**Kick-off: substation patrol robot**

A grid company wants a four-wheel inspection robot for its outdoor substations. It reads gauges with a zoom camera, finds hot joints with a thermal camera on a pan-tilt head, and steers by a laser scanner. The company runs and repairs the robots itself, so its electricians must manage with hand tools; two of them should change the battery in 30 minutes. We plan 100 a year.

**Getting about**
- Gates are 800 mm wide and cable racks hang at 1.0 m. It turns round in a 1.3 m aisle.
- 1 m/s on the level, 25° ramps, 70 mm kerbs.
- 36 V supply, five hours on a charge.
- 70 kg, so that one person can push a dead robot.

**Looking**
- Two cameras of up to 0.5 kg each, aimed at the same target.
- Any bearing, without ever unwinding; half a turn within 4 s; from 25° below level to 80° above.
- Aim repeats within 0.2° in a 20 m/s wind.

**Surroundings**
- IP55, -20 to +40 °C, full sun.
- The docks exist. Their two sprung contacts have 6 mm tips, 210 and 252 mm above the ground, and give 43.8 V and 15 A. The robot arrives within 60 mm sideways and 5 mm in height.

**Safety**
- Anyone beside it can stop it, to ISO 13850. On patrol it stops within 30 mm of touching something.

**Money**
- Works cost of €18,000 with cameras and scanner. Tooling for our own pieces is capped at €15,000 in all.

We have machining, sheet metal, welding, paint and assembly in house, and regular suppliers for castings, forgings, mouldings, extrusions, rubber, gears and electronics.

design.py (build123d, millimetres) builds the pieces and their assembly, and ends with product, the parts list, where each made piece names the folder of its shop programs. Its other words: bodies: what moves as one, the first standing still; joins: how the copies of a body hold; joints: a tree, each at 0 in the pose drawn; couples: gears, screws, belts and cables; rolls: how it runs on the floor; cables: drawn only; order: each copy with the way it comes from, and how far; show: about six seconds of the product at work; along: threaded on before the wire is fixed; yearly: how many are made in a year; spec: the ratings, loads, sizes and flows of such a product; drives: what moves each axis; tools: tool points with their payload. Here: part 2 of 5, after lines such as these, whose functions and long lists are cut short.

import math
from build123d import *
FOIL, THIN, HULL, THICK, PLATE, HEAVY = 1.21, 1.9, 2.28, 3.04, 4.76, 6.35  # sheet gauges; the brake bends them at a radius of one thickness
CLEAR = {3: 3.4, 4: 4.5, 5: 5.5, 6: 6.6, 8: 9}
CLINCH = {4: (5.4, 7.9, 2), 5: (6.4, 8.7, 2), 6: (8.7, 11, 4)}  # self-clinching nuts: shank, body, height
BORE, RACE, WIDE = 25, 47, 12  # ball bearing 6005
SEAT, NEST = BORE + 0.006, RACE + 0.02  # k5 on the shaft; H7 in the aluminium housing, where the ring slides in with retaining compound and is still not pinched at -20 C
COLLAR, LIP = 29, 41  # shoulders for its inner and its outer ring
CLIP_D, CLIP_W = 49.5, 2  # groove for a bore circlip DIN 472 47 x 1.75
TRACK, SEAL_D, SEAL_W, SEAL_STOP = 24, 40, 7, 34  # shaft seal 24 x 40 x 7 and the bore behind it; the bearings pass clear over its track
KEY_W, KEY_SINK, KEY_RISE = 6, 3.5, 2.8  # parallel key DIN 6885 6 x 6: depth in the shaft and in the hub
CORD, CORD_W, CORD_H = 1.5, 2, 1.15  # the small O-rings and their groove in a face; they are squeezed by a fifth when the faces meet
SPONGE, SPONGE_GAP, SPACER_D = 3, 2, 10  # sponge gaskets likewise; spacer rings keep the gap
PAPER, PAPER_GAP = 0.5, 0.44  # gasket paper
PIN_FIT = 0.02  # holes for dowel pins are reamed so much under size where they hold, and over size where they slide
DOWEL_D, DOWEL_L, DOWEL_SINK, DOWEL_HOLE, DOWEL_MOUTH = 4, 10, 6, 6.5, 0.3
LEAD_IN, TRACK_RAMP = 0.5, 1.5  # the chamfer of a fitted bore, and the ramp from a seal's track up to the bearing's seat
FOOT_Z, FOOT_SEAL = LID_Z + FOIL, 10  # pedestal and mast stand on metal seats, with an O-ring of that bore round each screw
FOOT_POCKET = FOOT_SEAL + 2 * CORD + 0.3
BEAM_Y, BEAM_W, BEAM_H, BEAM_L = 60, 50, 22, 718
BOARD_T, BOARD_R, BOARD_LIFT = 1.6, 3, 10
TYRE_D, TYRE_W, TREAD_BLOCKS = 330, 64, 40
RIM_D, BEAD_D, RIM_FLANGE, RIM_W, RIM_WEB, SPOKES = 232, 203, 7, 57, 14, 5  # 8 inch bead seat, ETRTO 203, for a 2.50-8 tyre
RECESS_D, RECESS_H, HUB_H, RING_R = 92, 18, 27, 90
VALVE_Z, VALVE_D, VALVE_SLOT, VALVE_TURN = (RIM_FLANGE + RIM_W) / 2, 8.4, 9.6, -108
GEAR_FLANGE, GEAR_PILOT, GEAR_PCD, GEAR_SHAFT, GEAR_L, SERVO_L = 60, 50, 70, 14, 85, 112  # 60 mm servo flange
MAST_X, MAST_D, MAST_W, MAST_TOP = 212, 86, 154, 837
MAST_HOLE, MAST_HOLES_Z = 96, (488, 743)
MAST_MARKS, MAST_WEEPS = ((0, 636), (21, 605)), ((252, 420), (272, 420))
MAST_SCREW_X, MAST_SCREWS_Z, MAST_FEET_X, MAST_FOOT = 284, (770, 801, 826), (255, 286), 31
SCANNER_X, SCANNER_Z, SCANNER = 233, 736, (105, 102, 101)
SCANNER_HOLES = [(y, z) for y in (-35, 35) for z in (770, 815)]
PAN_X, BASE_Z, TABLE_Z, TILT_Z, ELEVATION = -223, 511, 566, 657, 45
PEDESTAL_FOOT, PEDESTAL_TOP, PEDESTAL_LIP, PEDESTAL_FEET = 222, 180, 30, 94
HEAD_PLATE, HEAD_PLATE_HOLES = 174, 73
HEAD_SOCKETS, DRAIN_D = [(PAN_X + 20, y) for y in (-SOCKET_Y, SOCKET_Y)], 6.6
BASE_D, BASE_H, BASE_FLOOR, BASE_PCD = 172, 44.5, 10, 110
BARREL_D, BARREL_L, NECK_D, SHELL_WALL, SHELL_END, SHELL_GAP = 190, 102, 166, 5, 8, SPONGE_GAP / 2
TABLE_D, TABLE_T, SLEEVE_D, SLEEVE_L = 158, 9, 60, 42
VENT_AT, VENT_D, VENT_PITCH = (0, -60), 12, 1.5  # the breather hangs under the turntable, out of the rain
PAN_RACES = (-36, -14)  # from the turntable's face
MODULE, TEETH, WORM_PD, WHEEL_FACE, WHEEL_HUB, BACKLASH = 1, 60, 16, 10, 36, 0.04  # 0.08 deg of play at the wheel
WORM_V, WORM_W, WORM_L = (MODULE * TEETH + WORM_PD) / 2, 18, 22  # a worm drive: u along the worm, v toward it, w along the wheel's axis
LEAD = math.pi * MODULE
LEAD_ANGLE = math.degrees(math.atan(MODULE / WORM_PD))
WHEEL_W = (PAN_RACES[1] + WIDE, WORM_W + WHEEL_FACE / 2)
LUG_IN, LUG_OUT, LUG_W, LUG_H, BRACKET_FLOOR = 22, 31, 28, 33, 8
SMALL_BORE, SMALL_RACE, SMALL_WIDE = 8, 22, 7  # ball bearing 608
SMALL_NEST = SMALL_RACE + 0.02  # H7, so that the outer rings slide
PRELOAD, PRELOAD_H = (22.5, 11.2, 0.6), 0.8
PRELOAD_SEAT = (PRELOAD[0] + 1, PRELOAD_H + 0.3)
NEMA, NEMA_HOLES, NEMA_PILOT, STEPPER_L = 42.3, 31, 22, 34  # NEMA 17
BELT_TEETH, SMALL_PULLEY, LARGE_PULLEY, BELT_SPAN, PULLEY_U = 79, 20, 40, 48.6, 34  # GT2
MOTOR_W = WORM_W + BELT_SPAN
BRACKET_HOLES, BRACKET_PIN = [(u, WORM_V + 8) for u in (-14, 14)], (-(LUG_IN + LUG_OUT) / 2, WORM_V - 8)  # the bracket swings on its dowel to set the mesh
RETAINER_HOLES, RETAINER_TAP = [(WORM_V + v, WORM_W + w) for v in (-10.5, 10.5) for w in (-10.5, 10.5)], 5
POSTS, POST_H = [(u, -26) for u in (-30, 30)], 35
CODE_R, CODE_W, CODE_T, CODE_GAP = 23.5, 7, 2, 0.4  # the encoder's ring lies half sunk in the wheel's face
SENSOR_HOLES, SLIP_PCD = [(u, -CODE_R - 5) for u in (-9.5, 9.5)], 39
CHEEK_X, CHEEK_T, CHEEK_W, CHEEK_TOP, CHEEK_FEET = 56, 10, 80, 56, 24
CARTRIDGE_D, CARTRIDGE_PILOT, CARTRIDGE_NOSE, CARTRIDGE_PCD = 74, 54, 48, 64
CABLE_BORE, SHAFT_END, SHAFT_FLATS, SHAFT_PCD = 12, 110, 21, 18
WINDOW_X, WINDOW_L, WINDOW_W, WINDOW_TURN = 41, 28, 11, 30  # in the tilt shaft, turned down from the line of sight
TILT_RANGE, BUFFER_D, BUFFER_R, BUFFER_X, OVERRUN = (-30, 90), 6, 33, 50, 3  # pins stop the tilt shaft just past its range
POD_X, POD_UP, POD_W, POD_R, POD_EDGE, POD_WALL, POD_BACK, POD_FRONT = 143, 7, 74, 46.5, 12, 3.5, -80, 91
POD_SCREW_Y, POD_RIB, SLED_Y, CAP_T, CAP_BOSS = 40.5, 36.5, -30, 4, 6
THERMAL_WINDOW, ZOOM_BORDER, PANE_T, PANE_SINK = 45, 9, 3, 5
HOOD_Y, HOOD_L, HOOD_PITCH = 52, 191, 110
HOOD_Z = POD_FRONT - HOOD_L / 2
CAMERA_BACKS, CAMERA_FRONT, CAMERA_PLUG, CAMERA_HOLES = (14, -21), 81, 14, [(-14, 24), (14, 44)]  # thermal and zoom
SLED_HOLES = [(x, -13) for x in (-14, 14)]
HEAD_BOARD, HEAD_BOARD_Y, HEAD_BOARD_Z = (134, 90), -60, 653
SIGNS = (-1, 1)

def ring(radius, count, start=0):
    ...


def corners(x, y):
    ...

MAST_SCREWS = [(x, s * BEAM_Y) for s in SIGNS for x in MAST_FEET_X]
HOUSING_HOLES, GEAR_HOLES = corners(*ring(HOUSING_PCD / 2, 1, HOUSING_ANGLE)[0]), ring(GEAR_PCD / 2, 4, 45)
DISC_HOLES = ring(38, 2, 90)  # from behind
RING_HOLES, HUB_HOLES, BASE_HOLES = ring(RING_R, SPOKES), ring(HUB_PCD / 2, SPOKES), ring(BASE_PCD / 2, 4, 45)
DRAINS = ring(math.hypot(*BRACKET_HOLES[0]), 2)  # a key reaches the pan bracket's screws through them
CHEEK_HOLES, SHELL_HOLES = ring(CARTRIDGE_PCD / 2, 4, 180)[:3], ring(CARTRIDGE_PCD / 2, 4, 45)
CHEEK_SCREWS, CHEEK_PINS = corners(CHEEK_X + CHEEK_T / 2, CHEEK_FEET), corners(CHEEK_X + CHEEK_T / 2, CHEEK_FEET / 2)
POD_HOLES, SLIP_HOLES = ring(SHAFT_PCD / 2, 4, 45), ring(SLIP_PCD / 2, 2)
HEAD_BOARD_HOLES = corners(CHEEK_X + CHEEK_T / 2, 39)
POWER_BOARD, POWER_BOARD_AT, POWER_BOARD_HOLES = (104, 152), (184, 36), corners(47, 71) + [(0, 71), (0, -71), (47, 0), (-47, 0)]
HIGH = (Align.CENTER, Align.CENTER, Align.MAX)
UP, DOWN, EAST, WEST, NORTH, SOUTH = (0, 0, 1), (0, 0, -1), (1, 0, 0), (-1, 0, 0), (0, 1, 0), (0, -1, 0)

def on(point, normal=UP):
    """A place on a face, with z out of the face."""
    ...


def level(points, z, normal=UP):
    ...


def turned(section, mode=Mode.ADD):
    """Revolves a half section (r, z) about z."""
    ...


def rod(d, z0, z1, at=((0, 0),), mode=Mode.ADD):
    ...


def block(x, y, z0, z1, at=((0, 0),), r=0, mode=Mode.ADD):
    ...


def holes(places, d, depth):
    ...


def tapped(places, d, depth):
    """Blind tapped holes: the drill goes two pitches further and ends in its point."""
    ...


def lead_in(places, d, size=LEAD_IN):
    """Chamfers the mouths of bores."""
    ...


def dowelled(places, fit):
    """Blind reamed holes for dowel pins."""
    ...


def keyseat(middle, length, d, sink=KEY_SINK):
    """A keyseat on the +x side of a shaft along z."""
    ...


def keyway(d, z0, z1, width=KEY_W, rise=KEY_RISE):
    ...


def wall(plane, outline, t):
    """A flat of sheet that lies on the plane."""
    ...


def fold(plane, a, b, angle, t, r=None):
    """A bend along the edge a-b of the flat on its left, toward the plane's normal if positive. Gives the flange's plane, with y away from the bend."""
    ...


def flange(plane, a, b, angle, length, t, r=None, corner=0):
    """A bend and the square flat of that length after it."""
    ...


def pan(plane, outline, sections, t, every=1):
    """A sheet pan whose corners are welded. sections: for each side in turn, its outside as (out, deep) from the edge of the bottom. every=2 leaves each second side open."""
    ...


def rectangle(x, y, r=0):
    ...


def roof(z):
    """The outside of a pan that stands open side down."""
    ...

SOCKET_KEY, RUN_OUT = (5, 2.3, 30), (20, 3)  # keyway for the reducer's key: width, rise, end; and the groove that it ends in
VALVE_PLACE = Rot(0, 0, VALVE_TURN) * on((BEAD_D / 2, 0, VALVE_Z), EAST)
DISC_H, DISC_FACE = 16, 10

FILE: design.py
DISC_HOLLOW, DISC_TAP = (32, 4), 6.5  # its back stands clear of the hub's screws
CAP_D, CAP_H, CAP_FIT, CAP_SPIGOT, CAP_BORE, CAP_ROOF = 38, 11.5, 34, 5, 28, 1.8
DISC_SECTION = [(DISC_HOLLOW[0], 0), (RECESS_D / 2 - 0.2, 0, 0.5), (RECESS_D / 2 - 0.2, DISC_H), (RECESS_D / 2 - 1.5, DISC_H), (38, DISC_FACE), (CAP_FIT / 2, DISC_FACE, 0.5), (CAP_FIT / 2, DISC_HOLLOW[1]), DISC_HOLLOW]
CAP_GROOVE = (CAP_FIT / 2 - 1.2, -3.5, -1.5)  # an O-ring 31 x 1.5 holds the cap and keeps the nut dry
CAP_GRIP = (CAP_D / 2 - 3, 3, 8)  # a groove for the fingertips or a screwdriver
CAP_SECTION = [(CAP_BORE / 2, -CAP_SPIGOT), (CAP_FIT / 2 - 0.05, -CAP_SPIGOT, 0.5), (CAP_FIT / 2 - 0.05, CAP_GROOVE[1]), CAP_GROOVE[:2], CAP_GROOVE[::2], (CAP_FIT / 2 - 0.05, CAP_GROOVE[2]), (CAP_FIT / 2 - 0.05, 0),
               (CAP_D / 2, 0), (CAP_D / 2, CAP_GRIP[1]), CAP_GRIP[:2], CAP_GRIP[::2], (CAP_D / 2, CAP_GRIP[2]), (CAP_D / 2, CAP_H, 1.5), (0, CAP_H), (0, CAP_H - CAP_ROOF), (CAP_BORE / 2, CAP_H - CAP_ROOF)]


def make_hub_disc():
    """Trim that is screwed to the rim; the nut and its washer pass through it."""
    with BuildPart() as disc:
        turned(DISC_SECTION)
        tapped(level(DISC_HOLES, 0, DOWN), 3, DISC_TAP)
    return disc.part


def make_hub_cap():
    with BuildPart() as cap:
        turned(CAP_SECTION)
    return cap.part


# ---------------------------------------------------------------- mast
MAST_H, BRACKET_PLAY = MAST_TOP - THIN - FOOT_Z, 0.76


def make_mast():
    """A channel, open at the back, with two feet turned inward."""
    w, leg, h = MAST_W / 2 - 2 * THICK, MAST_D - 2 * THICK, MAST_H / 2
    web, toe, knee = Plane((MAST_X, 0, FOOT_Z), x_dir=NORTH, z_dir=EAST), 26, h - 2 * THICK
    with BuildPart() as mast:
        wall(web, [(-w, 0), (w, 0), (w, MAST_H), (-w, MAST_H)], THICK)
        for s in SIGNS:
            side = fold(web, *[(s * w, 0), (s * w, MAST_H)][::s], 90, THICK)
            wall(side, [(-s * h, 0), (s * h, 0), (s * h, toe - 4), (s * (knee - 4), toe - 4, 1.5), (s * (knee - 4), toe, 1.5), (s * knee, toe), (s * knee, leg), (-s * h, leg)], THICK)
            flange(side, *[(s * knee, toe), (s * knee, leg)][::s], 90, MAST_FOOT - 2 * THICK, THICK, corner=3)
            holes([on((MAST_SCREW_X, s * MAST_W / 2, z), (0, s, 0)) for z in MAST_SCREWS_Z], CLEAR[4], THICK)
            holes([on((x, s * MAST_W / 2, z), (0, s, 0)) for x, z in MAST_WEEPS], CLEAR[5], THICK)
        holes([on((MAST_X, 0, z), WEST) for z in MAST_HOLES_Z], MAST_HOLE, THICK)
        holes([on((MAST_X, y, z), WEST) for y, z in MAST_MARKS], CLEAR[5], THICK)
        holes(level(MAST_SCREWS, FOOT_Z, DOWN), CLINCH[6][0], THICK)
    return mast.part


def make_mast_seat():
    w, rim, toe = MAST_W / 2, 6, MAST_FEET_X[0] - 13
    half = [(MAST_X + rim, w - rim, 2), (toe, w - rim, 2), (toe, w - MAST_FOOT, 2), (MAST_X + MAST_D, w - MAST_FOOT, 2), (MAST_X + MAST_D, w, 2), (MAST_X, w, rim)]
    with BuildPart() as seat:
        wall(Plane.XY, half + [(x, -y, r) for x, y, r in half[::-1]], FOIL)
        rod(FOOT_POCKET, 0, FOIL, MAST_SCREWS, Mode.SUBTRACT)
    return seat.part


def make_mast_shim():
    """Slid in beside the scanner's bracket, in the gauge that fills the gap"""
    low, high = MAST_SCREWS_Z[0] - 7, MAST_SCREWS_Z[-1] + 7
    with BuildPart() as shim:
        block(24, high - low, 0, BRACKET_PLAY, [(0, (low + high) / 2)], 3)
        rod(CLEAR[5], 0, BRACKET_PLAY, [(0, z) for z in MAST_SCREWS_Z], Mode.SUBTRACT)
    return shim.part


def make_mast_cap():
    w, notch, x0, x1 = MAST_W / 2, SCANNER[1] / 2 + 1, MAST_X, MAST_X + MAST_D
    with BuildPart() as cap:
        wall(roof(MAST_TOP), [(x0, -w, 2 * THICK), (x1, -w, 1), (x1, -notch, 2), (SCANNER_X - 1, -notch, 2), (SCANNER_X - 1, notch, 2), (x1, notch, 2), (x1, w, 1), (x0, w, 2 * THICK)], THIN)
    return cap.part


def make_scanner_bracket():
    w, low, high = MAST_W / 2 - 3 * THICK - BRACKET_PLAY, 757, MAST_TOP - 4
    web = Plane((SCANNER_X - THICK, 0, 0), x_dir=NORTH, z_dir=EAST)
    with BuildPart() as bracket:
        wall(web, [(-w, low), (w, low), (w, high), (-w, high)], THICK)
        for s in SIGNS:
            flange(web, *[(s * w, low), (s * w, high)][::s], 90, MAST_SCREW_X + 10 - SCANNER_X - THICK, THICK, corner=3)
            holes([on((MAST_SCREW_X, s * (w + 2 * THICK), z), (0, s, 0)) for z in MAST_SCREWS_Z], CLINCH[4][0], THICK)
        holes([on((SCANNER_X, y, z), EAST) for y, z in SCANNER_HOLES], CLEAR[5], THICK)
    return bracket.part


# ---------------------------------------------------------------- pedestal and pan axis
PEDESTAL_H = BASE_Z - PLATE - FOOT_Z


def make_pedestal():
    out, top = (PEDESTAL_FOOT - PEDESTAL_TOP) / 2, PEDESTAL_TOP / 2
    short = 1 - 0.5 / PEDESTAL_H
    with BuildPart() as pedestal:
        pan(roof(PEDESTAL_H), rectangle(top, top), [[(out, PEDESTAL_H), (out - PEDESTAL_LIP, PEDESTAL_H)], [(out * short, PEDESTAL_H * short)]], THIN)
        holes([on((0, 0, PEDESTAL_H))], BASE_PCD + 16, THIN)
        holes(level(corners(HEAD_PLATE_HOLES, HEAD_PLATE_HOLES), PEDESTAL_H), CLINCH[6][0], THIN)
        holes(level(corners(PEDESTAL_FEET, BEAM_Y), 0, DOWN), CLINCH[6][0], THIN)
    return pedestal.part


def make_pedestal_seat():
    """Under each foot; rain runs out between the two"""
    with BuildPart() as seat:
        block(PEDESTAL_LIP - 6, 2 * BEAM_Y + 40, 0, FOIL, r=4)
        rod(FOOT_POCKET, 0, FOIL, [(0, s * BEAM_Y) for s in SIGNS], Mode.SUBTRACT)
    return seat.part


def make_head_plate():
    with BuildPart() as plate:
        block(HEAD_PLATE, HEAD_PLATE, 0, PLATE, r=6)
        rod(56, 0, PLATE, mode=Mode.SUBTRACT)
        rod(CLEAR[6], 0, PLATE, BASE_HOLES + corners(HEAD_PLATE_HOLES, HEAD_PLATE_HOLES) + DRAINS, Mode.SUBTRACT)
    return plate.part


BASE_BOSS = TABLE_Z + PAN_RACES[0] - BASE_Z
PAN_SEAL_D, PAN_SEAL_W, PAN_SEAL_Z = 80, 8, 29  # shaft seal 60 x 80 x 8
BASE_SECTION = [(BORE / 2, 0, 0.5), (BASE_D / 2, 0, 0.5), (BASE_D / 2, BASE_H, 1), (BASE_D / 2 - 5, BASE_H), (BASE_D / 2 - 5, PAN_SEAL_Z + PAN_SEAL_W), (PAN_SEAL_D / 2, PAN_SEAL_Z + PAN_SEAL_W, 0.7), (PAN_SEAL_D / 2, PAN_SEAL_Z),
                (PAN_SEAL_D / 2 - 3, PAN_SEAL_Z), (PAN_SEAL_D / 2 - 3, BASE_BOSS), (BORE / 2, BASE_BOSS, 0.5)]
BASE_WELLS = [(17.5, PAN_SEAL_D / 2 - 3), (PAN_SEAL_D / 2 + 4, BASE_D / 2 - 5)]


def make_head_base():
    with BuildPart() as base:
        turned(BASE_SECTION)
        for inner, outer in BASE_WELLS:
            turned([(inner, BASE_FLOOR), (outer, BASE_FLOOR), (outer, BASE_H), (inner, BASE_H)], Mode.SUBTRACT)
        keyway(BORE, 0, BASE_BOSS)
        rod(6, 0, BASE_FLOOR, BASE_HOLES, Mode.SUBTRACT)
        rod(DRAIN_D, 0, BASE_FLOOR, DRAINS, Mode.SUBTRACT)  # rain that gets under the housing's skirt runs off through the pedestal
    return base.part


SPINDLE_FOOT, SPINDLE_TOP = BASE_Z - TABLE_Z, POST_H - 2
SPINDLE_THREAD, SPINDLE_RELIEF = (SPINDLE_FOOT - 11, SPINDLE_FOOT - 1), 11.3  # M25 x 1.5
SNAP_D, SNAP_W = 23.9, 1.5  # groove for a shaft circlip DIN 471 25 x 1.2
SPINDLE_SECTION = [(CABLE_BORE / 2, SPINDLE_THREAD[0], 0.3), (BORE / 2, SPINDLE_THREAD[0], 1), (BORE / 2, SPINDLE_THREAD[1]), (SPINDLE_RELIEF, SPINDLE_THREAD[1]), (SPINDLE_RELIEF, SPINDLE_FOOT + 2), (SEAT / 2, SPINDLE_FOOT + 2), (SEAT / 2, PAN_RACES[0] + WIDE),
                   (COLLAR / 2, PAN_RACES[0] + WIDE), (COLLAR / 2, PAN_RACES[1]), (SEAT / 2, PAN_RACES[1]), (SEAT / 2, WHEEL_W[1]), (SNAP_D / 2, WHEEL_W[1]), (SNAP_D / 2, WHEEL_W[1] + SNAP_W), (SEAT / 2, WHEEL_W[1] + SNAP_W),
                   (SEAT / 2, SPINDLE_TOP, 1), (CABLE_BORE / 2, SPINDLE_TOP, 0.3)]
WHEEL_KEY, BASE_KEY = sum(WHEEL_W) / 2, SPINDLE_FOOT + 11


def make_spindle():
    """The fixed hollow post of the pan axis"""
    with BuildPart() as spindle:
        turned(SPINDLE_SECTION)
        keyseat(WHEEL_KEY, 20, BORE)
        keyseat(BASE_KEY, 14, BORE)
    return spindle.part


RIM_GROOVE = (TABLE_D / 2 - 2.4, -TABLE_T / 2 - 2, -TABLE_T / 2 + 2)  # for an O-ring 153 x 3
TABLE_SECTION = [(LIP / 2, 0), (TABLE_D / 2 - 0.1, 0, 0.5), (TABLE_D / 2 - 0.1, RIM_GROOVE[2]), (RIM_GROOVE[0], RIM_GROOVE[2]), (RIM_GROOVE[0], RIM_GROOVE[1]), (TABLE_D / 2 - 0.1, RIM_GROOVE[1]), (TABLE_D / 2 - 0.1, -TABLE_T, 0.5),
                 (SLEEVE_D / 2, -TABLE_T), (SLEEVE_D / 2, -SLEEVE_L, 1.5), (NEST / 2, -SLEEVE_L, 0.7), (NEST / 2, PAN_RACES[0] - CLIP_W), (CLIP_D / 2, PAN_RACES[0] - CLIP_W), (CLIP_D / 2, PAN_RACES[0]), (NEST / 2, PAN_RACES[0]),
                 (NEST / 2, WHEEL_W[0]), (LIP / 2, WHEEL_W[0])]


def make_turntable():
    with BuildPart() as table:
        turned(TABLE_SECTION)
        rod(CLEAR[5], -TABLE_T, 0, BRACKET_HOLES + CHEEK_SCREWS, Mode.SUBTRACT)
        rod(4, -TABLE_T, 0, POSTS, Mode.SUBTRACT)
        rod(VENT_D, -TABLE_T, 0, [VENT_AT], Mode.SUBTRACT)
        dowelled(level([BRACKET_PIN, *CHEEK_PINS], 0), -PIN_FIT)
    return table.part


# ---------------------------------------------------------------- the worm drive of both axes
# Each worm is polished and run in with its wheel, and the mesh is packed with synthetic worm gear grease, which isn't drawn
WHEEL_PD, WHEEL_BORE = MODULE * TEETH, BORE - 0.01  # M7: a light press, so that the key adds no play


def wheel_teeth(w):
    """The throated wheel's outline at w from its middle plane: root and flanks rise to each side, round the worm."""
    pressure, r = math.radians(20), WHEEL_PD / 2
    shift = math.hypot(WORM_PD / 2, w) - WORM_PD / 2
    root, tip = WORM_V - math.sqrt((WORM_PD / 2 + 1.25 * MODULE) ** 2 - w**2), r + MODULE * (1 + abs(w) / WHEEL_FACE)
    involute = lambda angle: math.tan(angle) - angle
    half = lambda radius: (LEAD / 2 - BACKLASH + 2 * shift * math.tan(pressure)) / WHEEL_PD + involute(pressure) - involute(math.acos(r * math.cos(pressure) / radius))
    twist, flank = w * math.tan(math.radians(LEAD_ANGLE)) / r, (root, (root + tip) / 2, tip)
    point = lambda k, radius, side: (radius * math.cos(a := 2 * math.pi * k / TEETH + side * half(radius) + twist), radius * math.sin(a))
    with BuildSketch(Plane.XY.offset(WORM_W + w)) as teeth:
        with BuildLine():
            for k in range(TEETH):
                ThreePointArc(*[point(k, radius, -1) for radius in flank])
                Line(point(k, tip, -1), point(k, tip, 1))
                ThreePointArc(*[point(k, radius, 1) for radius in flank[::-1]])
                Line(point(k, root, 1), point(k + 1, root, -1))
        make_face()
    return teeth.sketch


def code_ring(low):
    return [(CODE_R + s * CODE_W / 2, low + z) for s, z in ((-1, 0), (1, 0), (1, CODE_T), (-1, CODE_T))]


def make_worm_wheel():
    """A gear maker's throated wheel, which meets the worm along a line."""
    with BuildPart() as wheel:
        loft([wheel_teeth(k * WHEEL_FACE / 2) for k in (-1, 0, 1)])
        rod(WHEEL_HUB, WHEEL_W[0], WHEEL_W[1] - WHEEL_FACE)
        rod(WHEEL_BORE, *WHEEL_W, mode=Mode.SUBTRACT)
        lead_in([on((0, 0, WHEEL_W[0]), DOWN), on((0, 0, WHEEL_W[1]))], WHEEL_BORE)
        keyway(BORE, *WHEEL_W)
        turned(code_ring(WHEEL_W[1] - CODE_T / 2), Mode.SUBTRACT)
    return wheel.part


WORM_RACES, WORM_END, WORM_NECK, WORM_FLAT = (-LUG_IN - SMALL_WIDE, LUG_OUT - PRELOAD_H - SMALL_WIDE), PULLEY_U + 16, 11, 3.5
WORM_SHOULDER, WORM_OPENING, MOTOR_OPENING = WORM_RACES[1], 18, NEMA_PILOT + 1.5
WORM_TIP, WORM_ROOT, JOURNAL = WORM_PD / 2 + MODULE, WORM_PD / 2 - 1.25 * MODULE, SMALL_BORE / 2 + 0.002
WORM_SECTION = [(0, WORM_RACES[0]), (JOURNAL, WORM_RACES[0], 0.5), (JOURNAL, -LUG_IN), (WORM_NECK / 2, -LUG_IN), (WORM_NECK / 2, -WORM_L / 2, 0.8), (WORM_TIP, -WORM_L / 2, 1), (WORM_TIP, WORM_L / 2, 1), (WORM_NECK / 2, WORM_L / 2, 0.8),
                (WORM_NECK / 2, WORM_SHOULDER), (JOURNAL, WORM_SHOULDER), (JOURNAL, WORM_END, 0.5), (0, WORM_END)]


def worm_gap(radius):
    """Half the width of the worm's groove."""
    return LEAD / 4 + (radius - WORM_PD / 2) * math.tan(math.radians(20))


def make_worm():
    with BuildPart() as worm:
        turned(WORM_SECTION)
        with BuildSketch(Plane.XZ) as gap:
            Polygon(*[(radius, s * worm_gap(radius)) for radius, s in ((WORM_ROOT, -1), (WORM_TIP + 0.3, -1), (WORM_TIP + 0.3, 1), (WORM_ROOT, 1))], align=None)
        with BuildLine() as turn:
            Helix(LEAD, LEAD, WORM_PD / 2)
        groove = sweep(gap.sketch, turn.line, is_frenet=True, mode=Mode.PRIVATE)
        for k in range(-4, 4):
            with Locations((0, 0, k * LEAD)):
                add(groove, mode=Mode.SUBTRACT)
        block(2, SMALL_BORE, PULLEY_U, WORM_END, [(WORM_FLAT + 1, 0)], mode=Mode.SUBTRACT)  # for the pulley's set screw
    return worm.part


MOTOR_HOLES = [(WORM_V + v, MOTOR_W + w) for v, w in corners(NEMA_HOLES / 2, NEMA_HOLES / 2)]
MOTOR_PLATE, MOTOR_PLAY, BRACKET_R = 43, 0.6, 6  # the motor shifts in its holes to tighten the belt
BRACKET_TOP = MOTOR_W + MOTOR_PLATE / 2
BRACKET_OUTLINE = [(-LUG_OUT, 0), (LUG_OUT, 0), (LUG_OUT, BRACKET_TOP), (LUG_IN, BRACKET_TOP), (LUG_IN, BRACKET_FLOOR, BRACKET_R), (-LUG_IN, BRACKET_FLOOR, BRACKET_R), (-LUG_IN, LUG_H), (-LUG_OUT, LUG_H)]
MOTOR_PLATE_LOW = MOTOR_W - MOTOR_PLATE / 2


def make_worm_bracket():
    with BuildPart() as bracket:
        wall(Plane.XZ.offset(-WORM_V - LUG_W / 2), BRACKET_OUTLINE, LUG_W)
        block(LUG_OUT - LUG_IN, MOTOR_PLATE, MOTOR_PLATE_LOW, BRACKET_TOP, [((LUG_IN + LUG_OUT) / 2, WORM_V)])
        face = lambda points: [on((LUG_OUT, v, w), EAST) for v, w in points]
        holes(face([(WORM_V, WORM_W)]), SMALL_NEST, LUG_OUT - WORM_RACES[0])
        holes(face([(WORM_V, WORM_W)]), WORM_OPENING, 2 * LUG_OUT)
        holes(face([(WORM_V, WORM_W)]), *PRELOAD_SEAT)
        lead_in([on((u, WORM_V, WORM_W), EAST) for u in (-LUG_IN, LUG_OUT - PRELOAD_SEAT[1])], SMALL_NEST)
        holes(face([(WORM_V, MOTOR_W)]), MOTOR_OPENING, LUG_OUT - LUG_IN)
        holes(face(MOTOR_HOLES), CLEAR[3] + MOTOR_PLAY, LUG_OUT - LUG_IN)
        tapped(face(RETAINER_HOLES), 3, RETAINER_TAP)
        rod(5, 0, BRACKET_FLOOR, BRACKET_HOLES, Mode.SUBTRACT)
        dowelled(level([BRACKET_PIN], 0, DOWN), PIN_FIT)
    return bracket.part


def make_bearing_retainer():
    """Presses the disc spring on the worm's bearings, so that the worm has no end float."""
    with BuildPart() as retainer:
        block(LUG_W + 2, LUG_W + 2, 0, HULL, [(WORM_V, WORM_W)], 3)
        rod(SMALL_BORE + 2, 0, HULL, [(WORM_V, WORM_W)], Mode.SUBTRACT)
        rod(CLEAR[3], 0, HULL, RETAINER_HOLES, Mode.SUBTRACT)
    return retainer.part


def make_sensor_plate():
    """Carries the encoder's head, and on the pan axis the slip ring too."""
    with BuildPart() as plate:
        wall(Plane.XY, [(-36, -33, 4), (36, -33, 4), (36, -18, 4), (21, 20, 6), (-21, 20, 6), (-36, -18, 4)], THICK)
        rod(COLLAR + 2, 0, THICK, mode=Mode.SUBTRACT)
        rod(CLEAR[4], 0, THICK, POSTS, Mode.SUBTRACT)
        rod(3, 0, THICK, SENSOR_HOLES + SLIP_HOLES, Mode.SUBTRACT)
    return plate.part


# ---------------------------------------------------------------- tilt axis
CHEEK_FOOT, CHEEK_FOOT_TAP, CHEEK_EDGE_TAP = TABLE_Z - TILT_Z, (5, 13), (3, 7)
CHEEK_OUTLINE = [(CHEEK_FEET + 10, CHEEK_FOOT), (CHEEK_W / 2, CHEEK_FOOT + 30), (CHEEK_W / 2, CHEEK_TOP, 8), (-CHEEK_W / 2, CHEEK_TOP, 8), (-CHEEK_W / 2, CHEEK_FOOT + 30), (-CHEEK_FEET - 10, CHEEK_FOOT)]
CHEEK_FOOT_HOLES = [on((s * CHEEK_FEET, CHEEK_FOOT, -CHEEK_T / 2), SOUTH) for s in SIGNS]
CHEEK_PIN_HOLES = [on((y, CHEEK_FOOT, -CHEEK_T / 2), SOUTH) for _, y in CHEEK_PINS[::2]]
CHEEK_EDGE_HOLES = [on((-CHEEK_W / 2, HEAD_BOARD_Z - TILT_Z + z, -CHEEK_T / 2), WEST) for _, z in HEAD_BOARD_HOLES[::2]]

BUFFER_ANGLE = (TILT_RANGE[1] - TILT_RANGE[0]) / 2 + OVERRUN + math.degrees(math.asin(BUFFER_D / BUFFER_R))  # from the vertical
BUFFER_HOLES = [ring(BUFFER_R, 1, 90 + s * BUFFER_ANGLE)[0] for s in SIGNS]


def make_cheek():
    with BuildPart() as cheek:
        wall(Plane.XY.offset(-CHEEK_T), CHEEK_OUTLINE, CHEEK_T)
        rod(CARTRIDGE_PILOT, -CHEEK_T, 0, mode=Mode.SUBTRACT)
        lead_in([on((0, 0, 0)), on((0, 0, -CHEEK_T), DOWN)], CARTRIDGE_PILOT)
        rod(DOWEL_D - PIN_FIT, -CHEEK_T, 0, [BRACKET_PIN], Mode.SUBTRACT)
        dowelled(CHEEK_PIN_HOLES, PIN_FIT)
        rod(CLEAR[4], -CHEEK_T, 0, CHEEK_HOLES, Mode.SUBTRACT)
        rod(CLEAR[5], -CHEEK_T, 0, BRACKET_HOLES, Mode.SUBTRACT)
        rod(4, -CHEEK_T, 0, POSTS, Mode.SUBTRACT)
        rod(BUFFER_D - PIN_FIT, -CHEEK_T, 0, BUFFER_HOLES, Mode.SUBTRACT)
        tapped(CHEEK_FOOT_HOLES, *CHEEK_FOOT_TAP)
        tapped(CHEEK_EDGE_HOLES, *CHEEK_EDGE_TAP)
    return cheek.part


TILT_RACE = CHEEK_X - WHEEL_W[0]
PAD_Z = BARREL_L - SHELL_END
CARTRIDGE_IN, CARTRIDGE_OUT = CHEEK_X + CHEEK_T, PAD_Z - PAPER_GAP
CARTRIDGE_START, CARTRIDGE_TAP, TILT_SEAL = CHEEK_X + 1, 12, BARREL_L - SEAL_W
CARTRIDGE_SECTION = [(NEST / 2, CARTRIDGE_START, 0.5), (CARTRIDGE_PILOT / 2 - 0.02, CARTRIDGE_START, 0.5), (CARTRIDGE_PILOT / 2 - 0.02, CARTRIDGE_IN), (CARTRIDGE_D / 2, CARTRIDGE_IN, 0.5), (CARTRIDGE_D / 2, CARTRIDGE_OUT, 0.5),
                     (CARTRIDGE_NOSE / 2 - 0.05, CARTRIDGE_OUT), (CARTRIDGE_NOSE / 2 - 0.05, BARREL_L, 0.7), (SEAL_D / 2, BARREL_L, 0.5), (SEAL_D / 2, TILT_SEAL), (SEAL_STOP / 2, TILT_SEAL), (SEAL_STOP / 2, TILT_SEAL - 3), (LIP / 2, TILT_SEAL - 3),
                     (LIP / 2, TILT_RACE + WIDE + 0.05), (NEST / 2, TILT_RACE + WIDE + 0.05)]


def make_tilt_cartridge():
    """Holds a tilt bearing and its seal, and carries one half of the housing"""
    with BuildPart() as cartridge:
        turned(CARTRIDGE_SECTION)
        tapped(level(CHEEK_HOLES, CARTRIDGE_IN, DOWN) + level(SHELL_HOLES, CARTRIDGE_OUT), 4, CARTRIDGE_TAP)
    return cartridge.part


def make_cartridge_gasket():
    """Seals the cartridge's nose and the housing's screws"""
    with BuildPart() as gasket:
        rod(CARTRIDGE_D + 2, 0, PAPER)
        rod(CARTRIDGE_NOSE + 0.3, 0, PAPER, mode=Mode.SUBTRACT)
        rod(CLEAR[4], 0, PAPER, SHELL_HOLES, Mode.SUBTRACT)
    return gasket.part


TILT_STEP = (TILT_RACE + WIDE + 0.5, TILT_RACE + WIDE + 0.5 + TRACK_RAMP)
TILT_END = [(SEAT / 2, TILT_STEP[0]), (TRACK / 2, TILT_STEP[1]), (TRACK / 2, SHAFT_END, 0.7), (CABLE_BORE / 2, SHAFT_END)]
TILT_SECTION = [*[(r, -z, *c) for r, z, *c in TILT_END[::-1]], (SEAT / 2, WHEEL_W[1] - CHEEK_X), (COLLAR / 2, WHEEL_W[1] - CHEEK_X), (COLLAR / 2, TILT_RACE), (SEAT / 2, TILT_RACE), *TILT_END]
POD_IN, SHAFT_TAP = POD_X - POD_W / 2, 9
FLAT_START = POD_IN - 1  # the flats' shoulders stand clear of the pod's cast side, so that it seats only on the shaft's end
SHAFT_TAPS = level(POD_HOLES, SHAFT_END) + level(POD_HOLES, -SHAFT_END, DOWN)
CROSS_PIN = Rot(0, 0, 90 + sum(TILT_RANGE) / 2) * on((COLLAR / 2, 0, BUFFER_X), EAST)  # upright in the middle of the range


def make_tilt_shaft():
    with BuildPart() as shaft:
        turned(TILT_SECTION)
        keyseat(WHEEL_KEY - CHEEK_X, 20, BORE)
        with BuildSketch(Plane.YZ.rotated((0, 0, WINDOW_TURN))) as window:  # the cameras' cables enter here
            with Locations((0, WINDOW_X)):
                SlotOverall(WINDOW_L, WINDOW_W, rotation=90)
        extrude(window.sketch, amount=-COLLAR, mode=Mode.SUBTRACT)
        for s in SIGNS:  # flats that drive the pods
            block(4, BORE, s * FLAT_START, s * SHAFT_END, [(k * (SHAFT_FLATS / 2 + 2), 0) for k in SIGNS], mode=Mode.SUBTRACT)
        tapped(SHAFT_TAPS, 3, SHAFT_TAP)
        holes([CROSS_PIN], BUFFER_D - PIN_FIT, COLLAR / 2)
    return shaft.part


DRAFT = math.tan(math.radians(1.2))
NECK_END, NECK_SEAT = TABLE_Z - TABLE_T - TILT_Z, TABLE_Z + 2 - TILT_Z
SHELL_PAD, SHELL_ROUND, NECK_BLEND = CARTRIDGE_D + 4, 7, 6


def shell_skin():
    """One half of the housing from its middle plane to its end face."""
    r = BARREL_D / 2
    with BuildPart() as skin:
        turned([(0, -10), (r + 10 * DRAFT, -10), (r - BARREL_L * DRAFT, BARREL_L), (0, BARREL_L)])
        fillet(skin.edges().group_by(Axis.Z)[-1], SHELL_ROUND)
        with BuildSketch(Plane.XZ):
            Circle(NECK_D / 2)
        extrude(amount=-NECK_END)
        fillet(skin.edges().filter_by(GeomType.BSPLINE), NECK_BLEND)
        split(bisect_by=Plane.XY)
    return skin.part


def shell_room(stock=0):
    """Its cored hollow, with the pad that the cartridge bears on."""
    r, ceiling, pad = BARREL_D / 2 - SHELL_WALL, BARREL_L - SHELL_WALL - 1, PAD_Z - stock
    with BuildPart() as room:
        turned([(0, -12), (r + 12 * DRAFT, -12), (r - ceiling * DRAFT, ceiling), (0, ceiling)])
        fillet(room.edges().group_by(Axis.Z)[-1], 4)
        turned([(0, pad), *[(SHELL_PAD / 2 + 2 * (z - PAD_Z), z) for z in (pad, ceiling)], (0, ceiling)], Mode.SUBTRACT)
        with BuildSketch(Plane.XZ):
            Circle(NECK_D / 2 - SHELL_WALL - 0.5)
        extrude(amount=30 - NECK_END)
        split(bisect_by=Plane.XY)
    return room.part

def make_head_shell():
    with BuildPart() as shell:
        add(shell_skin())
        add(shell_room(), mode=Mode.SUBTRACT)
        split(bisect_by=Plane.XY.offset(SHELL_GAP))
        holes([on((0, NECK_END, 0), SOUTH)], TABLE_D, NECK_SEAT - NECK_END)
        rod(CARTRIDGE_NOSE, PAD_Z, BARREL_L, mode=Mode.SUBTRACT)
        lead_in([on((0, 0, PAD_Z), DOWN)], CARTRIDGE_NOSE)
        lead_in([on((0, NECK_END, 0), SOUTH)], TABLE_D)
        rod(CLEAR[4], PAD_Z, BARREL_L, SHELL_HOLES, Mode.SUBTRACT)
    return shell.part


def make_seam_gasket():
    with BuildPart() as gasket:
        with BuildSketch():
            Circle(BARREL_D / 2 - 0.2)
            Rectangle(NECK_D - 0.4, -NECK_END, align=(Align.CENTER, Align.MAX))
            Circle(BARREL_D / 2 - SHELL_WALL, mode=Mode.SUBTRACT)
            Rectangle(TABLE_D, 1 - NECK_END, align=(Align.CENTER, Align.MAX), mode=Mode.SUBTRACT)
        extrude(amount=SPONGE)
    return gasket.part


# ---------------------------------------------------------------- camera pods: z looks forward, y is up
POD_SOCKET, POD_SEAT, POD_CABLE, POD_TAP = SHAFT_END - POD_IN, 8, 11, 9  # the socket's depth, and the seat of the shaft's screws, from the inner side
PANE_Z = POD_FRONT - PANE_SINK
POD_FLOOR = PANE_Z - 3
PLUG_D, DAYLIGHT_AT, DAYLIGHT_D, DAYLIGHT_HOLE = 25, (11, 27), 6, 6.2
THERMAL_OPENING, ZOOM_OPENING = THERMAL_WINDOW - 8, 44
HEATER = (29, THERMAL_OPENING - 1, 0.3)  # a ring on the back of the germanium window
POD_SCREWS = [(0, s * POD_SCREW_Y) for s in SIGNS]
HOOD_POSTS = [on((0, HOOD_Y, HOOD_Z + s * HOOD_PITCH / 2), NORTH) for s in SIGNS]


def pod_outline(z, inset=0):
    with BuildSketch(Plane.XY.offset(z)) as outline:
        Circle(POD_R - inset)
        Rectangle(POD_W - 2 * inset, 2 * POD_R + 2, mode=Mode.INTERSECT)
        fillet(outline.vertices().filter_by(lambda v: abs(v.Y) > 1), max(POD_EDGE - inset, 4))
    return outline.sketch


def pod_side(s):
    """Where the tilt axis leaves the pod's s side."""
    return Plane((s * POD_W / 2, -POD_UP, 0), x_dir=UP, z_dir=(s, 0, 0))


def pod_skin(back, front):
    with BuildPart() as skin:
        extrude(pod_outline(back), amount=front - back)
        with Locations(*HOOD_POSTS):
            Cylinder(5, HOOD_Y - POD_R + 2, align=HIGH)
    return skin.part


def pod_room(s, back):
    """The cored hollow of the pod on the s side of the head."""
    with BuildPart() as room:
        with BuildSketch(Plane.XY.offset(back)) as plan:
            add(pod_outline(0, POD_WALL))
            for low, high in ((-POD_R, -POD_RIB), (POD_RIB, POD_R)):  # ribs for the cap's screws
                with Locations((0, (low + high) / 2)):
                    RectangleRounded(9, high - low, 2, mode=Mode.SUBTRACT)
            fillet(plan.vertices().filter_by(lambda v: abs(v.X) < 5 and abs(v.Y) > POD_SCREW_Y), 3)
        extrude(amount=POD_FLOOR - back)
        fillet(room.edges().group_by(Axis.Z)[-1], 2)
        with Locations(pod_side(-s)):
            Cone(15, 24, POD_SEAT + 2, align=HIGH, mode=Mode.SUBTRACT)
    return room.part


def pod_socket(grow=0):
    with BuildSketch() as socket:
        Circle(TRACK / 2 + 0.04 + grow)
        Rectangle(SHAFT_FLATS + 0.06 + 2 * grow, 2 * BORE, mode=Mode.INTERSECT)
    return socket.sketch


def pod_body(s):
    """The pod on the s side of the head, without its window."""
    inner, outer = Location(pod_side(-s)), Location(pod_side(s))
    add(pod_skin(POD_BACK, POD_FRONT))
    add(pod_room(s, POD_BACK), mode=Mode.SUBTRACT)
    extrude(pod_side(-s) * pod_socket(), amount=POD_SOCKET, dir=(s, 0, 0), mode=Mode.SUBTRACT)
    loft([pod_side(-s) * pod_socket(LEAD_IN), pod_side(-s).offset(-LEAD_IN) * pod_socket()], ruled=True, mode=Mode.SUBTRACT)
    holes([outer], PLUG_D, POD_W - POD_SEAT)
    holes([inner], POD_CABLE, POD_SEAT)
    holes([inner * Pos(u, v) for u, v in POD_HOLES], CLEAR[3], POD_SEAT)
    tapped(HOOD_POSTS + level(POD_SCREWS, POD_BACK, DOWN), 3, POD_TAP)


def make_thermal_pod():
    with BuildPart() as pod:
        pod_body(-1)
        rod(THERMAL_WINDOW, PANE_Z, POD_FRONT, mode=Mode.SUBTRACT)
        rod(THERMAL_OPENING, POD_FLOOR, POD_FRONT, mode=Mode.SUBTRACT)
    return pod.part


def make_zoom_pod():
    with BuildPart() as pod:
        pod_body(1)
        extrude(pod_outline(POD_FRONT, ZOOM_BORDER), amount=-PANE_SINK, mode=Mode.SUBTRACT)
        rod(ZOOM_OPENING, POD_FLOOR, POD_FRONT, mode=Mode.SUBTRACT)
        rod(DAYLIGHT_HOLE, POD_FLOOR, POD_FRONT, [DAYLIGHT_AT], Mode.SUBTRACT)
    return pod.part


CAP_PILOT, SLED_TAP = (POD_W - 2 * POD_WALL - 3, 54, 12), 7
CAP_SEAL_IN = 1.9  # from the cap's edge to the middle of its O-ring


def make_pod_cap():
    """Closes the pod's back over an O-ring and carries the camera's sled. It bears on the milled mouth, which aims the camera"""
    with BuildPart() as cap:
        extrude(pod_outline(0), amount=-CAP_T)
        with BuildSketch():
            add(pod_outline(0, CAP_SEAL_IN - CORD_W / 2))
            add(pod_outline(0, CAP_SEAL_IN + CORD_W / 2), mode=Mode.SUBTRACT)
        extrude(amount=-CORD_H, mode=Mode.SUBTRACT)
        block(*CAP_PILOT[:2], 0, CAP_BOSS, r=CAP_PILOT[2])
        rod(CLEAR[3], -CAP_T, 0, POD_SCREWS, Mode.SUBTRACT)
        tapped(level(SLED_HOLES, CAP_BOSS), 3, SLED_TAP)
    return cap.part


SLED_DRILLED = [on((x, SLED_Y, z), NORTH) for x, z in CAMERA_HOLES] + level(SLED_HOLES, POD_BACK + CAP_BOSS, DOWN)


def make_camera_sled():
    """A stiff arm from the cap, clear of the cast ribs"""
    w, r = 19, 7.5
    back = POD_BACK + CAP_BOSS + PLATE + r
    bed = Plane((0, SLED_Y - PLATE, 0), x_dir=WEST, z_dir=NORTH)
    with BuildPart() as sled:
        wall(bed, [(-w, back), (w, back), (w, 52, 3), (-w, 52, 3)], PLATE)
        flange(bed, (-w, back), (w, back), 90, 21, PLATE, r, corner=3)
        holes(SLED_DRILLED, CLEAR[3], PLATE)
    return sled.part


def make_hood():
    """A rolled sun shield that reaches down the pod's outer side, -x."""
    h, crown, sweep_angle = HOOD_L / 2, 5, 38
    top = Plane((0, HOOD_Y + FOIL, 0), x_dir=EAST, z_dir=SOUTH)
    with BuildPart() as hood:
        wall(top, rectangle(crown, h), FOIL)
        flange(top, (crown, -h), (crown, h), sweep_angle, 2, FOIL, 50, corner=1.5)
        shoulder = flange(top, (-crown, h), (-crown, -h), sweep_angle, 2, FOIL, 50)
        flange(shoulder, (h, 2), (-h, 2), 90 - sweep_angle, 48, FOIL, 16, corner=3)
        holes([on((0, HOOD_Y + FOIL, s * HOOD_PITCH / 2), NORTH) for s in SIGNS], CLEAR[3], FOIL)
    return hood.part


# ---------------------------------------------------------------- boards
def make_power_board():
    with BuildPart() as board:
        block(*POWER_BOARD, 0, BOARD_T, r=BOARD_R)
        rod(3.2, 0, BOARD_T, POWER_BOARD_HOLES, Mode.SUBTRACT)
    return board.part


def make_head_board():
    with BuildPart() as board:
        block(*HEAD_BOARD, 0, BOARD_T, r=BOARD_R)
        rod(3.2, 0, BOARD_T, HEAD_BOARD_HOLES, Mode.SUBTRACT)
    return board.part


# ---------------------------------------------------------------- bought parts, to catalogue sizes
HEADS = {"ISO4762": {3: (5.5, 3, 2.5), 4: (7, 4, 3), 5: (8.5, 5, 4), 6: (10, 6, 5), 8: (13, 8, 6)}, "ISO7380": {3: (5.7, 1.65, 2), 4: (7.6, 2.2, 2.5), 5: (9.5, 2.75, 3), 6: (10.5, 3.3, 4), 8: (14, 4.4, 5)}, "ISO10642": {4: (9, 2.5, 2.5), 5: (11.2, 3.1, 3)}}


def hexagon(across, z0, z1, mode=Mode.ADD):
    with BuildSketch(Plane.XY.offset(z0)) as plan:
        RegularPolygon(across / 2, 6, major_radius=False)
    extrude(plan.sketch, amount=z1 - z0, mode=mode)


def make_screw(standard, d, length):
    wide, high, key = HEADS[standard][d]
    head = {"ISO4762": [(d / 2, 0), (wide / 2, 0), (wide / 2, high, 0.3), (0, high)], "ISO7380": [(d / 2, 0), (wide / 2, 0), (wide / 2, 0.2 * high), (0.42 * wide, 0.65 * high), (0.27 * wide, high), (0, high)],
            "ISO10642": [(d / 2, -high), (wide / 2, 0), (0, 0)]}[standard]
    with BuildPart() as screw:
        turned([(0, -length), (d / 2, -length, 0.1 * d), *head])
        hexagon(key, head[-1][1], head[-1][1] - 0.55 * high, Mode.SUBTRACT)
    return screw.part


def make_set_screw(d, length):
    with BuildPart() as screw:
        turned([(0, -length), (d / 2, -length, 0.35), (d / 2, 0), (0, 0)])
        hexagon(d / 2, 0, -2, Mode.SUBTRACT)
    return screw.part


def make_nut(d, across, high, insert=0):
    with BuildPart() as nut:
        hexagon(across, 0, high)
        if insert:
            rod(across - 1.1, high, high + insert)
        rod(d, 0, high + insert, mode=Mode.SUBTRACT)
    return nut.part


def make_clinch_nut(d):
    shank, body, high = CLINCH[d]
    with BuildPart() as nut:
        turned([(d / 2, -0.9), (shank / 2, -0.9), (shank / 2, 0), (body / 2, 0), (body / 2, high), (d / 2, high)])
    return nut.part


def make_stud(d, length):
    with BuildPart() as stud:
        turned([(0, 0), (d / 2, 0), (d / 2, length, 0.12 * d), (0, length)])
    return stud.part


def make_shaft_nut():
    """KM5, M25 x 1.5"""
    with BuildPart() as nut:
        turned([(BORE / 2, 0), (16, 0), (19, 1.7), (19, 7), (BORE / 2, 7)])
        with PolarLocations(19, 4):
            Box(4, 5, 14, mode=Mode.SUBTRACT)
    return nut.part


def make_standoff(d, across, length, stud):
    with BuildPart() as post:
        hexagon(across, 0, length)
        rod(d, -stud, 0)
        rod(d, length - 7, length, mode=Mode.SUBTRACT)
    return post.part


def make_spacer(bore, d, t):
    with BuildPart() as spacer:
        turned([(bore / 2, 0), (d / 2, 0), (d / 2, t), (bore / 2, t)])
    return spacer.part


def make_disc_spring():
    """As fitted, with its rim on z = 0."""
    outer, inner, t = PRELOAD[0] / 2, PRELOAD[1] / 2, PRELOAD[2]
    with BuildPart() as disc:
        turned([(outer - 1, 0), (outer, 0), (outer, t), (inner + 1, PRELOAD_H), (inner, PRELOAD_H), (inner, PRELOAD_H - t)])
    return disc.part


def make_pin(d, length):
    with BuildPart() as pin:
        turned([(0, 0), (d / 2, 0, 0.1 * d), (d / 2, length, 0.1 * d), (0, length)])
    return pin.part


def make_key(length):
    with BuildPart() as key:
        with BuildSketch():
            SlotOverall(length, KEY_W)
        extrude(amount=KEY_W)
        chamfer(key.faces().sort_by(Axis.Z)[0].edges() + key.faces().sort_by(Axis.Z)[-1].edges(), 0.3)
    return key.part


def make_inner_ring(bore, land, wide):
    with BuildPart() as inner:
        turned([(bore / 2, 0, 0.4), (land / 2, 0), (land / 2, wide), (bore / 2, wide, 0.4)])
    return inner.part


def make_outer_ring(land, race, wide):
    """With its balls and seals."""
    a, b = land / 2 + 0.15, race / 2 - 0.15 * (race - land) - 1
    with BuildPart() as outer:
        turned([(a, 0.4), (b, 0.4), (b, 0), (race / 2, 0, 0.4), (race / 2, wide, 0.4), (b, wide), (b, wide - 0.4), (a, wide - 0.4)])
    return outer.part


def make_circlip(inner, outer, t, lug, shaft):
    with BuildPart() as clip:
        rod(outer, 0, t)
        rod(inner, 0, t, mode=Mode.SUBTRACT)
        eyes = [(s * 5, -math.sqrt(((inner + lug if shaft else outer - lug - 0.2) / 2 + 0.05) ** 2 - 25)) for s in SIGNS]
        rod(lug, 0, t, eyes)
        rod(2, 0, t, eyes, Mode.SUBTRACT)
        block(4.4, outer / 2, 0, t, [(0, -outer / 2)], mode=Mode.SUBTRACT)
    return clip.part


def make_shaft_seal(d, outer, w):
    """The air side lies on z = 0."""
    r, h = d / 2, (outer - d) / 2
    case = [(0.93, 0), (1, 0.1), (1, 0.9), (0.93, 1), (0.76, 1), (0.72, 0.95), (0.72, 0.28)]
    lip = [(0.3, 0.28), (0.25, 0.42), (0.36, 0.6), (0.36, 0.88), (0.23, 0.95), (0, 0.72), (0.2, 0.28), (0, 0.1), (0, 0.04), (0.22, 0)]
    with BuildPart() as seal:
        turned([(r + a * h, b * w) for a, b in case] + [(r + a * w, b * w) for a, b in lip])
    return seal.part


def make_o_ring(bore, d=CORD):
    with BuildPart() as cord:
        Torus((bore + d) / 2, d / 2)
    return cord.part


def make_laid_ring(outline, d=CORD):
    """An O-ring that follows a groove round the outline."""
    path = outline.wire()
    with BuildPart() as cord:
        with BuildSketch(Plane(path @ 0, z_dir=path % 0)):
            Circle(d / 2)
        sweep(path=path)
    return cord.part


def make_tyre():
    r, w, bead, seat = TYRE_D / 2, TYRE_W / 2, BEAD_D / 2, (RIM_W - RIM_FLANGE) / 2

    def carcass(inset):
        lip, belly, shoulder = (RIM_D / 2 + 1, seat - inset), (r - 30, w - inset), (r - 12 - 0.6 * inset, w - 7.5 - 0.8 * inset)
        for s in SIGNS:
            Line((bead, s * lip[1]), (lip[0], s * lip[1]))
            ThreePointArc(*[(a, s * b) for a, b in (lip, belly, shoulder)])
        ThreePointArc(shoulder, (r - 3 - inset, 0), (shoulder[0], -shoulder[1]))

    with BuildPart() as tread:
        with BuildSketch(Plane.XZ):
            with BuildLine():
                for s in SIGNS:
                    Polyline((r - 15, s * (w - 10)), (r - 24, s * (w - 4)), (r - 22, s * w))
                    ThreePointArc((r - 22, s * w), (r - 14, s * (w - 2.4)), (r - 8, s * (w - 8)))
                ThreePointArc((r - 8, w - 8), (r, 0), (r - 8, 8 - w))
                ThreePointArc((r - 15, w - 10), (r - 6, 0), (r - 15, 10 - w))
            make_face()
        revolve(axis=Axis.Z)
        with BuildSketch(Plane.YZ.offset(r - 30)):  # one pitch: a middle block and a shoulder block on each side, with zigzag grooves between
            Polygon((-11.5, -4), (0, -10), (11.5, -4), (11.5, 4), (0, 10), (-11.5, 4), align=None)
            for s in SIGNS:
                Polygon(*[(12.9 + u, s * v) for u, v in ((-11, 13), (0, 7), (11, 13), (9.6, w + 2), (-9.6, w + 2))][::s], align=None)
        extrude(amount=32, dir=EAST, mode=Mode.INTERSECT)
    with BuildPart() as tyre:
        with BuildSketch(Plane.XZ):
            with BuildLine():
                carcass(0)
                carcass(6)
                for s in SIGNS:
                    Line((bead, s * seat), (bead, s * (seat - 6)))
            make_face()
        revolve(axis=Axis.Z)
        with PolarLocations(0, TREAD_BLOCKS, 2):
            add(tread.part)
    return tyre.part


def make_valve():
    """The stem with the band of the inner tube that lies on the rim. The rest of the tube is left off"""
    w = (RIM_W - RIM_FLANGE) / 2 - 6
    with BuildPart() as valve:
        turned([(BEAD_D / 2 + r, VALVE_Z + z) for r, z in ((0, -w), (1.5, -w), (1.5, w), (0, w))])
        stem = turned([(0, 1), (VALVE_D / 2, 1), (VALVE_D / 2, -10), (3.2, -10), (3.2, -13), (3.9, -13), (3.9, -20, 1), (0, -20)], Mode.PRIVATE)
        with Locations(VALVE_PLACE):
            add(stem)
    return valve.part


def make_reducer():
    with BuildPart() as case:
        block(GEAR_FLANGE, GEAR_FLANGE, -12, 0, r=4)
        rod(GEAR_FLANGE - 2, -GEAR_L + 22, -12)
        block(GEAR_FLANGE, GEAR_FLANGE, -GEAR_L, -GEAR_L + 22, r=4)
        rod(GEAR_PILOT - 0.04, 0, 3)
        for d, low, high in ((17.4, -20, 3), (41, -34, -20), (14.4, -52, -34), (32, -GEAR_L, -52), (GEAR_PILOT, -GEAR_L, 4 - GEAR_L)):
            rod(d, low, high, mode=Mode.SUBTRACT)
        holes(REDUCER_TAPS, 5, 12)
    return case.part


def make_reducer_output():
    """The last planet carrier with the keyed shaft."""
    with BuildPart() as shaft:
        turned([(0, -23.5), (6.5, -23.5), (6.5, -33.7), (20, -33.7), (20, -20.3), (8.5, -20.3), (8.5, 4), (GEAR_SHAFT / 2 - 0.01, 4), (GEAR_SHAFT / 2 - 0.01, 32, 0.7), (0, 32)])
        block(5, SOCKET_KEY[0] - 0.04, 8, 28, [(GEAR_SHAFT / 2 - 0.5, 0)])
    return shaft.part


def make_reducer_input():
    """The sun pinion with the hub that takes the motor's keyed shaft."""
    with BuildPart() as sun:
        turned([(0, -54.5), (GEAR_SHAFT / 2, -54.5), (GEAR_SHAFT / 2, 5 - GEAR_L, 0.5), (14, 5 - GEAR_L), (14, -52.3), (7, -52.3), (7, -34), (6, -34), (6, -24), (0, -24)])
        keyway(GEAR_SHAFT, 5 - GEAR_L, -55, *SOCKET_KEY[:2])
    return sun.part


REDUCER_TAPS = level(GEAR_HOLES, 0) + level(GEAR_HOLES, -GEAR_L, DOWN)
SERVO_PLUGS = {"power": -GEAR_L - 35, "brake": -GEAR_L - 73, "encoder": -GEAR_L - SERVO_L + 12}
SERVO_PLUG_TOP, SERVO_FLANGE = GEAR_FLANGE / 2 + 12, -GEAR_L - 7


def make_servo():
    """Flange, stator, brake and encoder cover."""
    with BuildPart() as motor:
        block(GEAR_FLANGE, GEAR_FLANGE, -GEAR_L - 58, -GEAR_L, r=4)
        block(GEAR_FLANGE - 2, GEAR_FLANGE - 2, -GEAR_L - 88, -GEAR_L - 58, r=4)
        block(13, 13, -GEAR_L - 88, SERVO_FLANGE, [(1.04 * x, 1.04 * y) for x, y in GEAR_HOLES], 5, Mode.SUBTRACT)
        rod(CLEAR[5], SERVO_FLANGE, -GEAR_L, GEAR_HOLES, Mode.SUBTRACT)
        rod(GEAR_FLANGE - 4, -GEAR_L - SERVO_L, -GEAR_L - 88)
        rod(GEAR_PILOT - 0.04, -GEAR_L, 3 - GEAR_L)
        with Locations(*[on((0, SERVO_PLUG_TOP, z), NORTH) for z in SERVO_PLUGS.values()]):
            Cylinder(8, 18, align=HIGH)
        rod(14.4, -GEAR_L - SERVO_L + 6, 3 - GEAR_L, mode=Mode.SUBTRACT)
        rod(33, -GEAR_L - 50, -GEAR_L - 10, mode=Mode.SUBTRACT)
    return motor.part


def make_servo_rotor():
    with BuildPart() as rotor:
        rod(GEAR_SHAFT - 0.02, -GEAR_L - SERVO_L + 6.5, 30 - GEAR_L)
        rod(32, -GEAR_L - 49.5, -GEAR_L - 10.5)
        block(5, SOCKET_KEY[0] - 0.04, 7 - GEAR_L, 27 - GEAR_L, [(GEAR_SHAFT / 2 - 0.5, 0)])
    return rotor.part


STEPPER_PLUG = 6 - STEPPER_L


def make_stepper():
    with BuildPart() as motor:
        Box(NEMA, NEMA, STEPPER_L, align=HIGH)
        chamfer(motor.edges().filter_by(Axis.Z), 4.5)
        rod(NEMA_PILOT, 0, 2)
        block(14, 4, STEPPER_PLUG - 4, STEPPER_PLUG + 4, [(0, NEMA / 2 + 2)])
        rod(5.2, -7, 2, mode=Mode.SUBTRACT)
        rod(3, -4.5, 0, corners(NEMA_HOLES / 2, NEMA_HOLES / 2), Mode.SUBTRACT)
    return motor.part


def make_stepper_shaft():
    with BuildPart() as shaft:
        turned([(0, -6.8), (2.5, -6.8), (2.5, 24, 0.3), (0, 24)])
        block(2, 5, 9, 24, [(3, 0)], mode=Mode.SUBTRACT)
    return shaft.part


def belt_radius(teeth):
    return teeth / math.pi


def make_pulley(teeth, bore, hub, rim, screw):
    tip = belt_radius(teeth) - 0.254
    with BuildPart() as pulley:
        rod(hub, 0, 7)
        rod(rim, 7, 8)
        rod(rim, 15, 16)
        with BuildSketch(Plane.XY.offset(8)):
            Circle(tip)
            with PolarLocations(tip - 0.15, teeth):
                Circle(0.6, mode=Mode.SUBTRACT)
        extrude(amount=7)
        rod(bore, 0, 16, mode=Mode.SUBTRACT)
        holes([on((hub / 2, 0, 3.5), EAST)], screw, hub / 2)
    return pulley.part


def make_belt():
    """Its teeth, which lie in the pulleys' grooves, are left off"""
    with BuildPart() as belt:
        with BuildSketch():
            for out, mode in ((0.6, Mode.ADD), (-0.254, Mode.SUBTRACT)):
                large, small = belt_radius(LARGE_PULLEY) + out, belt_radius(SMALL_PULLEY) + out
                sin = (large - small) / BELT_SPAN
                cos = math.sqrt(1 - sin * sin)
                with BuildLine():
                    ThreePointArc((large * cos, large * sin), (0, -large), (-large * cos, large * sin))
                    ThreePointArc((small * cos, BELT_SPAN + small * sin), (0, BELT_SPAN + small), (-small * cos, BELT_SPAN + small * sin))
                    for s in SIGNS:
                        Line((s * large * cos, large * sin), (s * small * cos, BELT_SPAN + small * sin))
                make_face(mode=mode)
        extrude(amount=3, both=True)
    return belt.part


def make_encoder_ring():
    with BuildPart() as code:
        turned(code_ring(0))
    return code.part
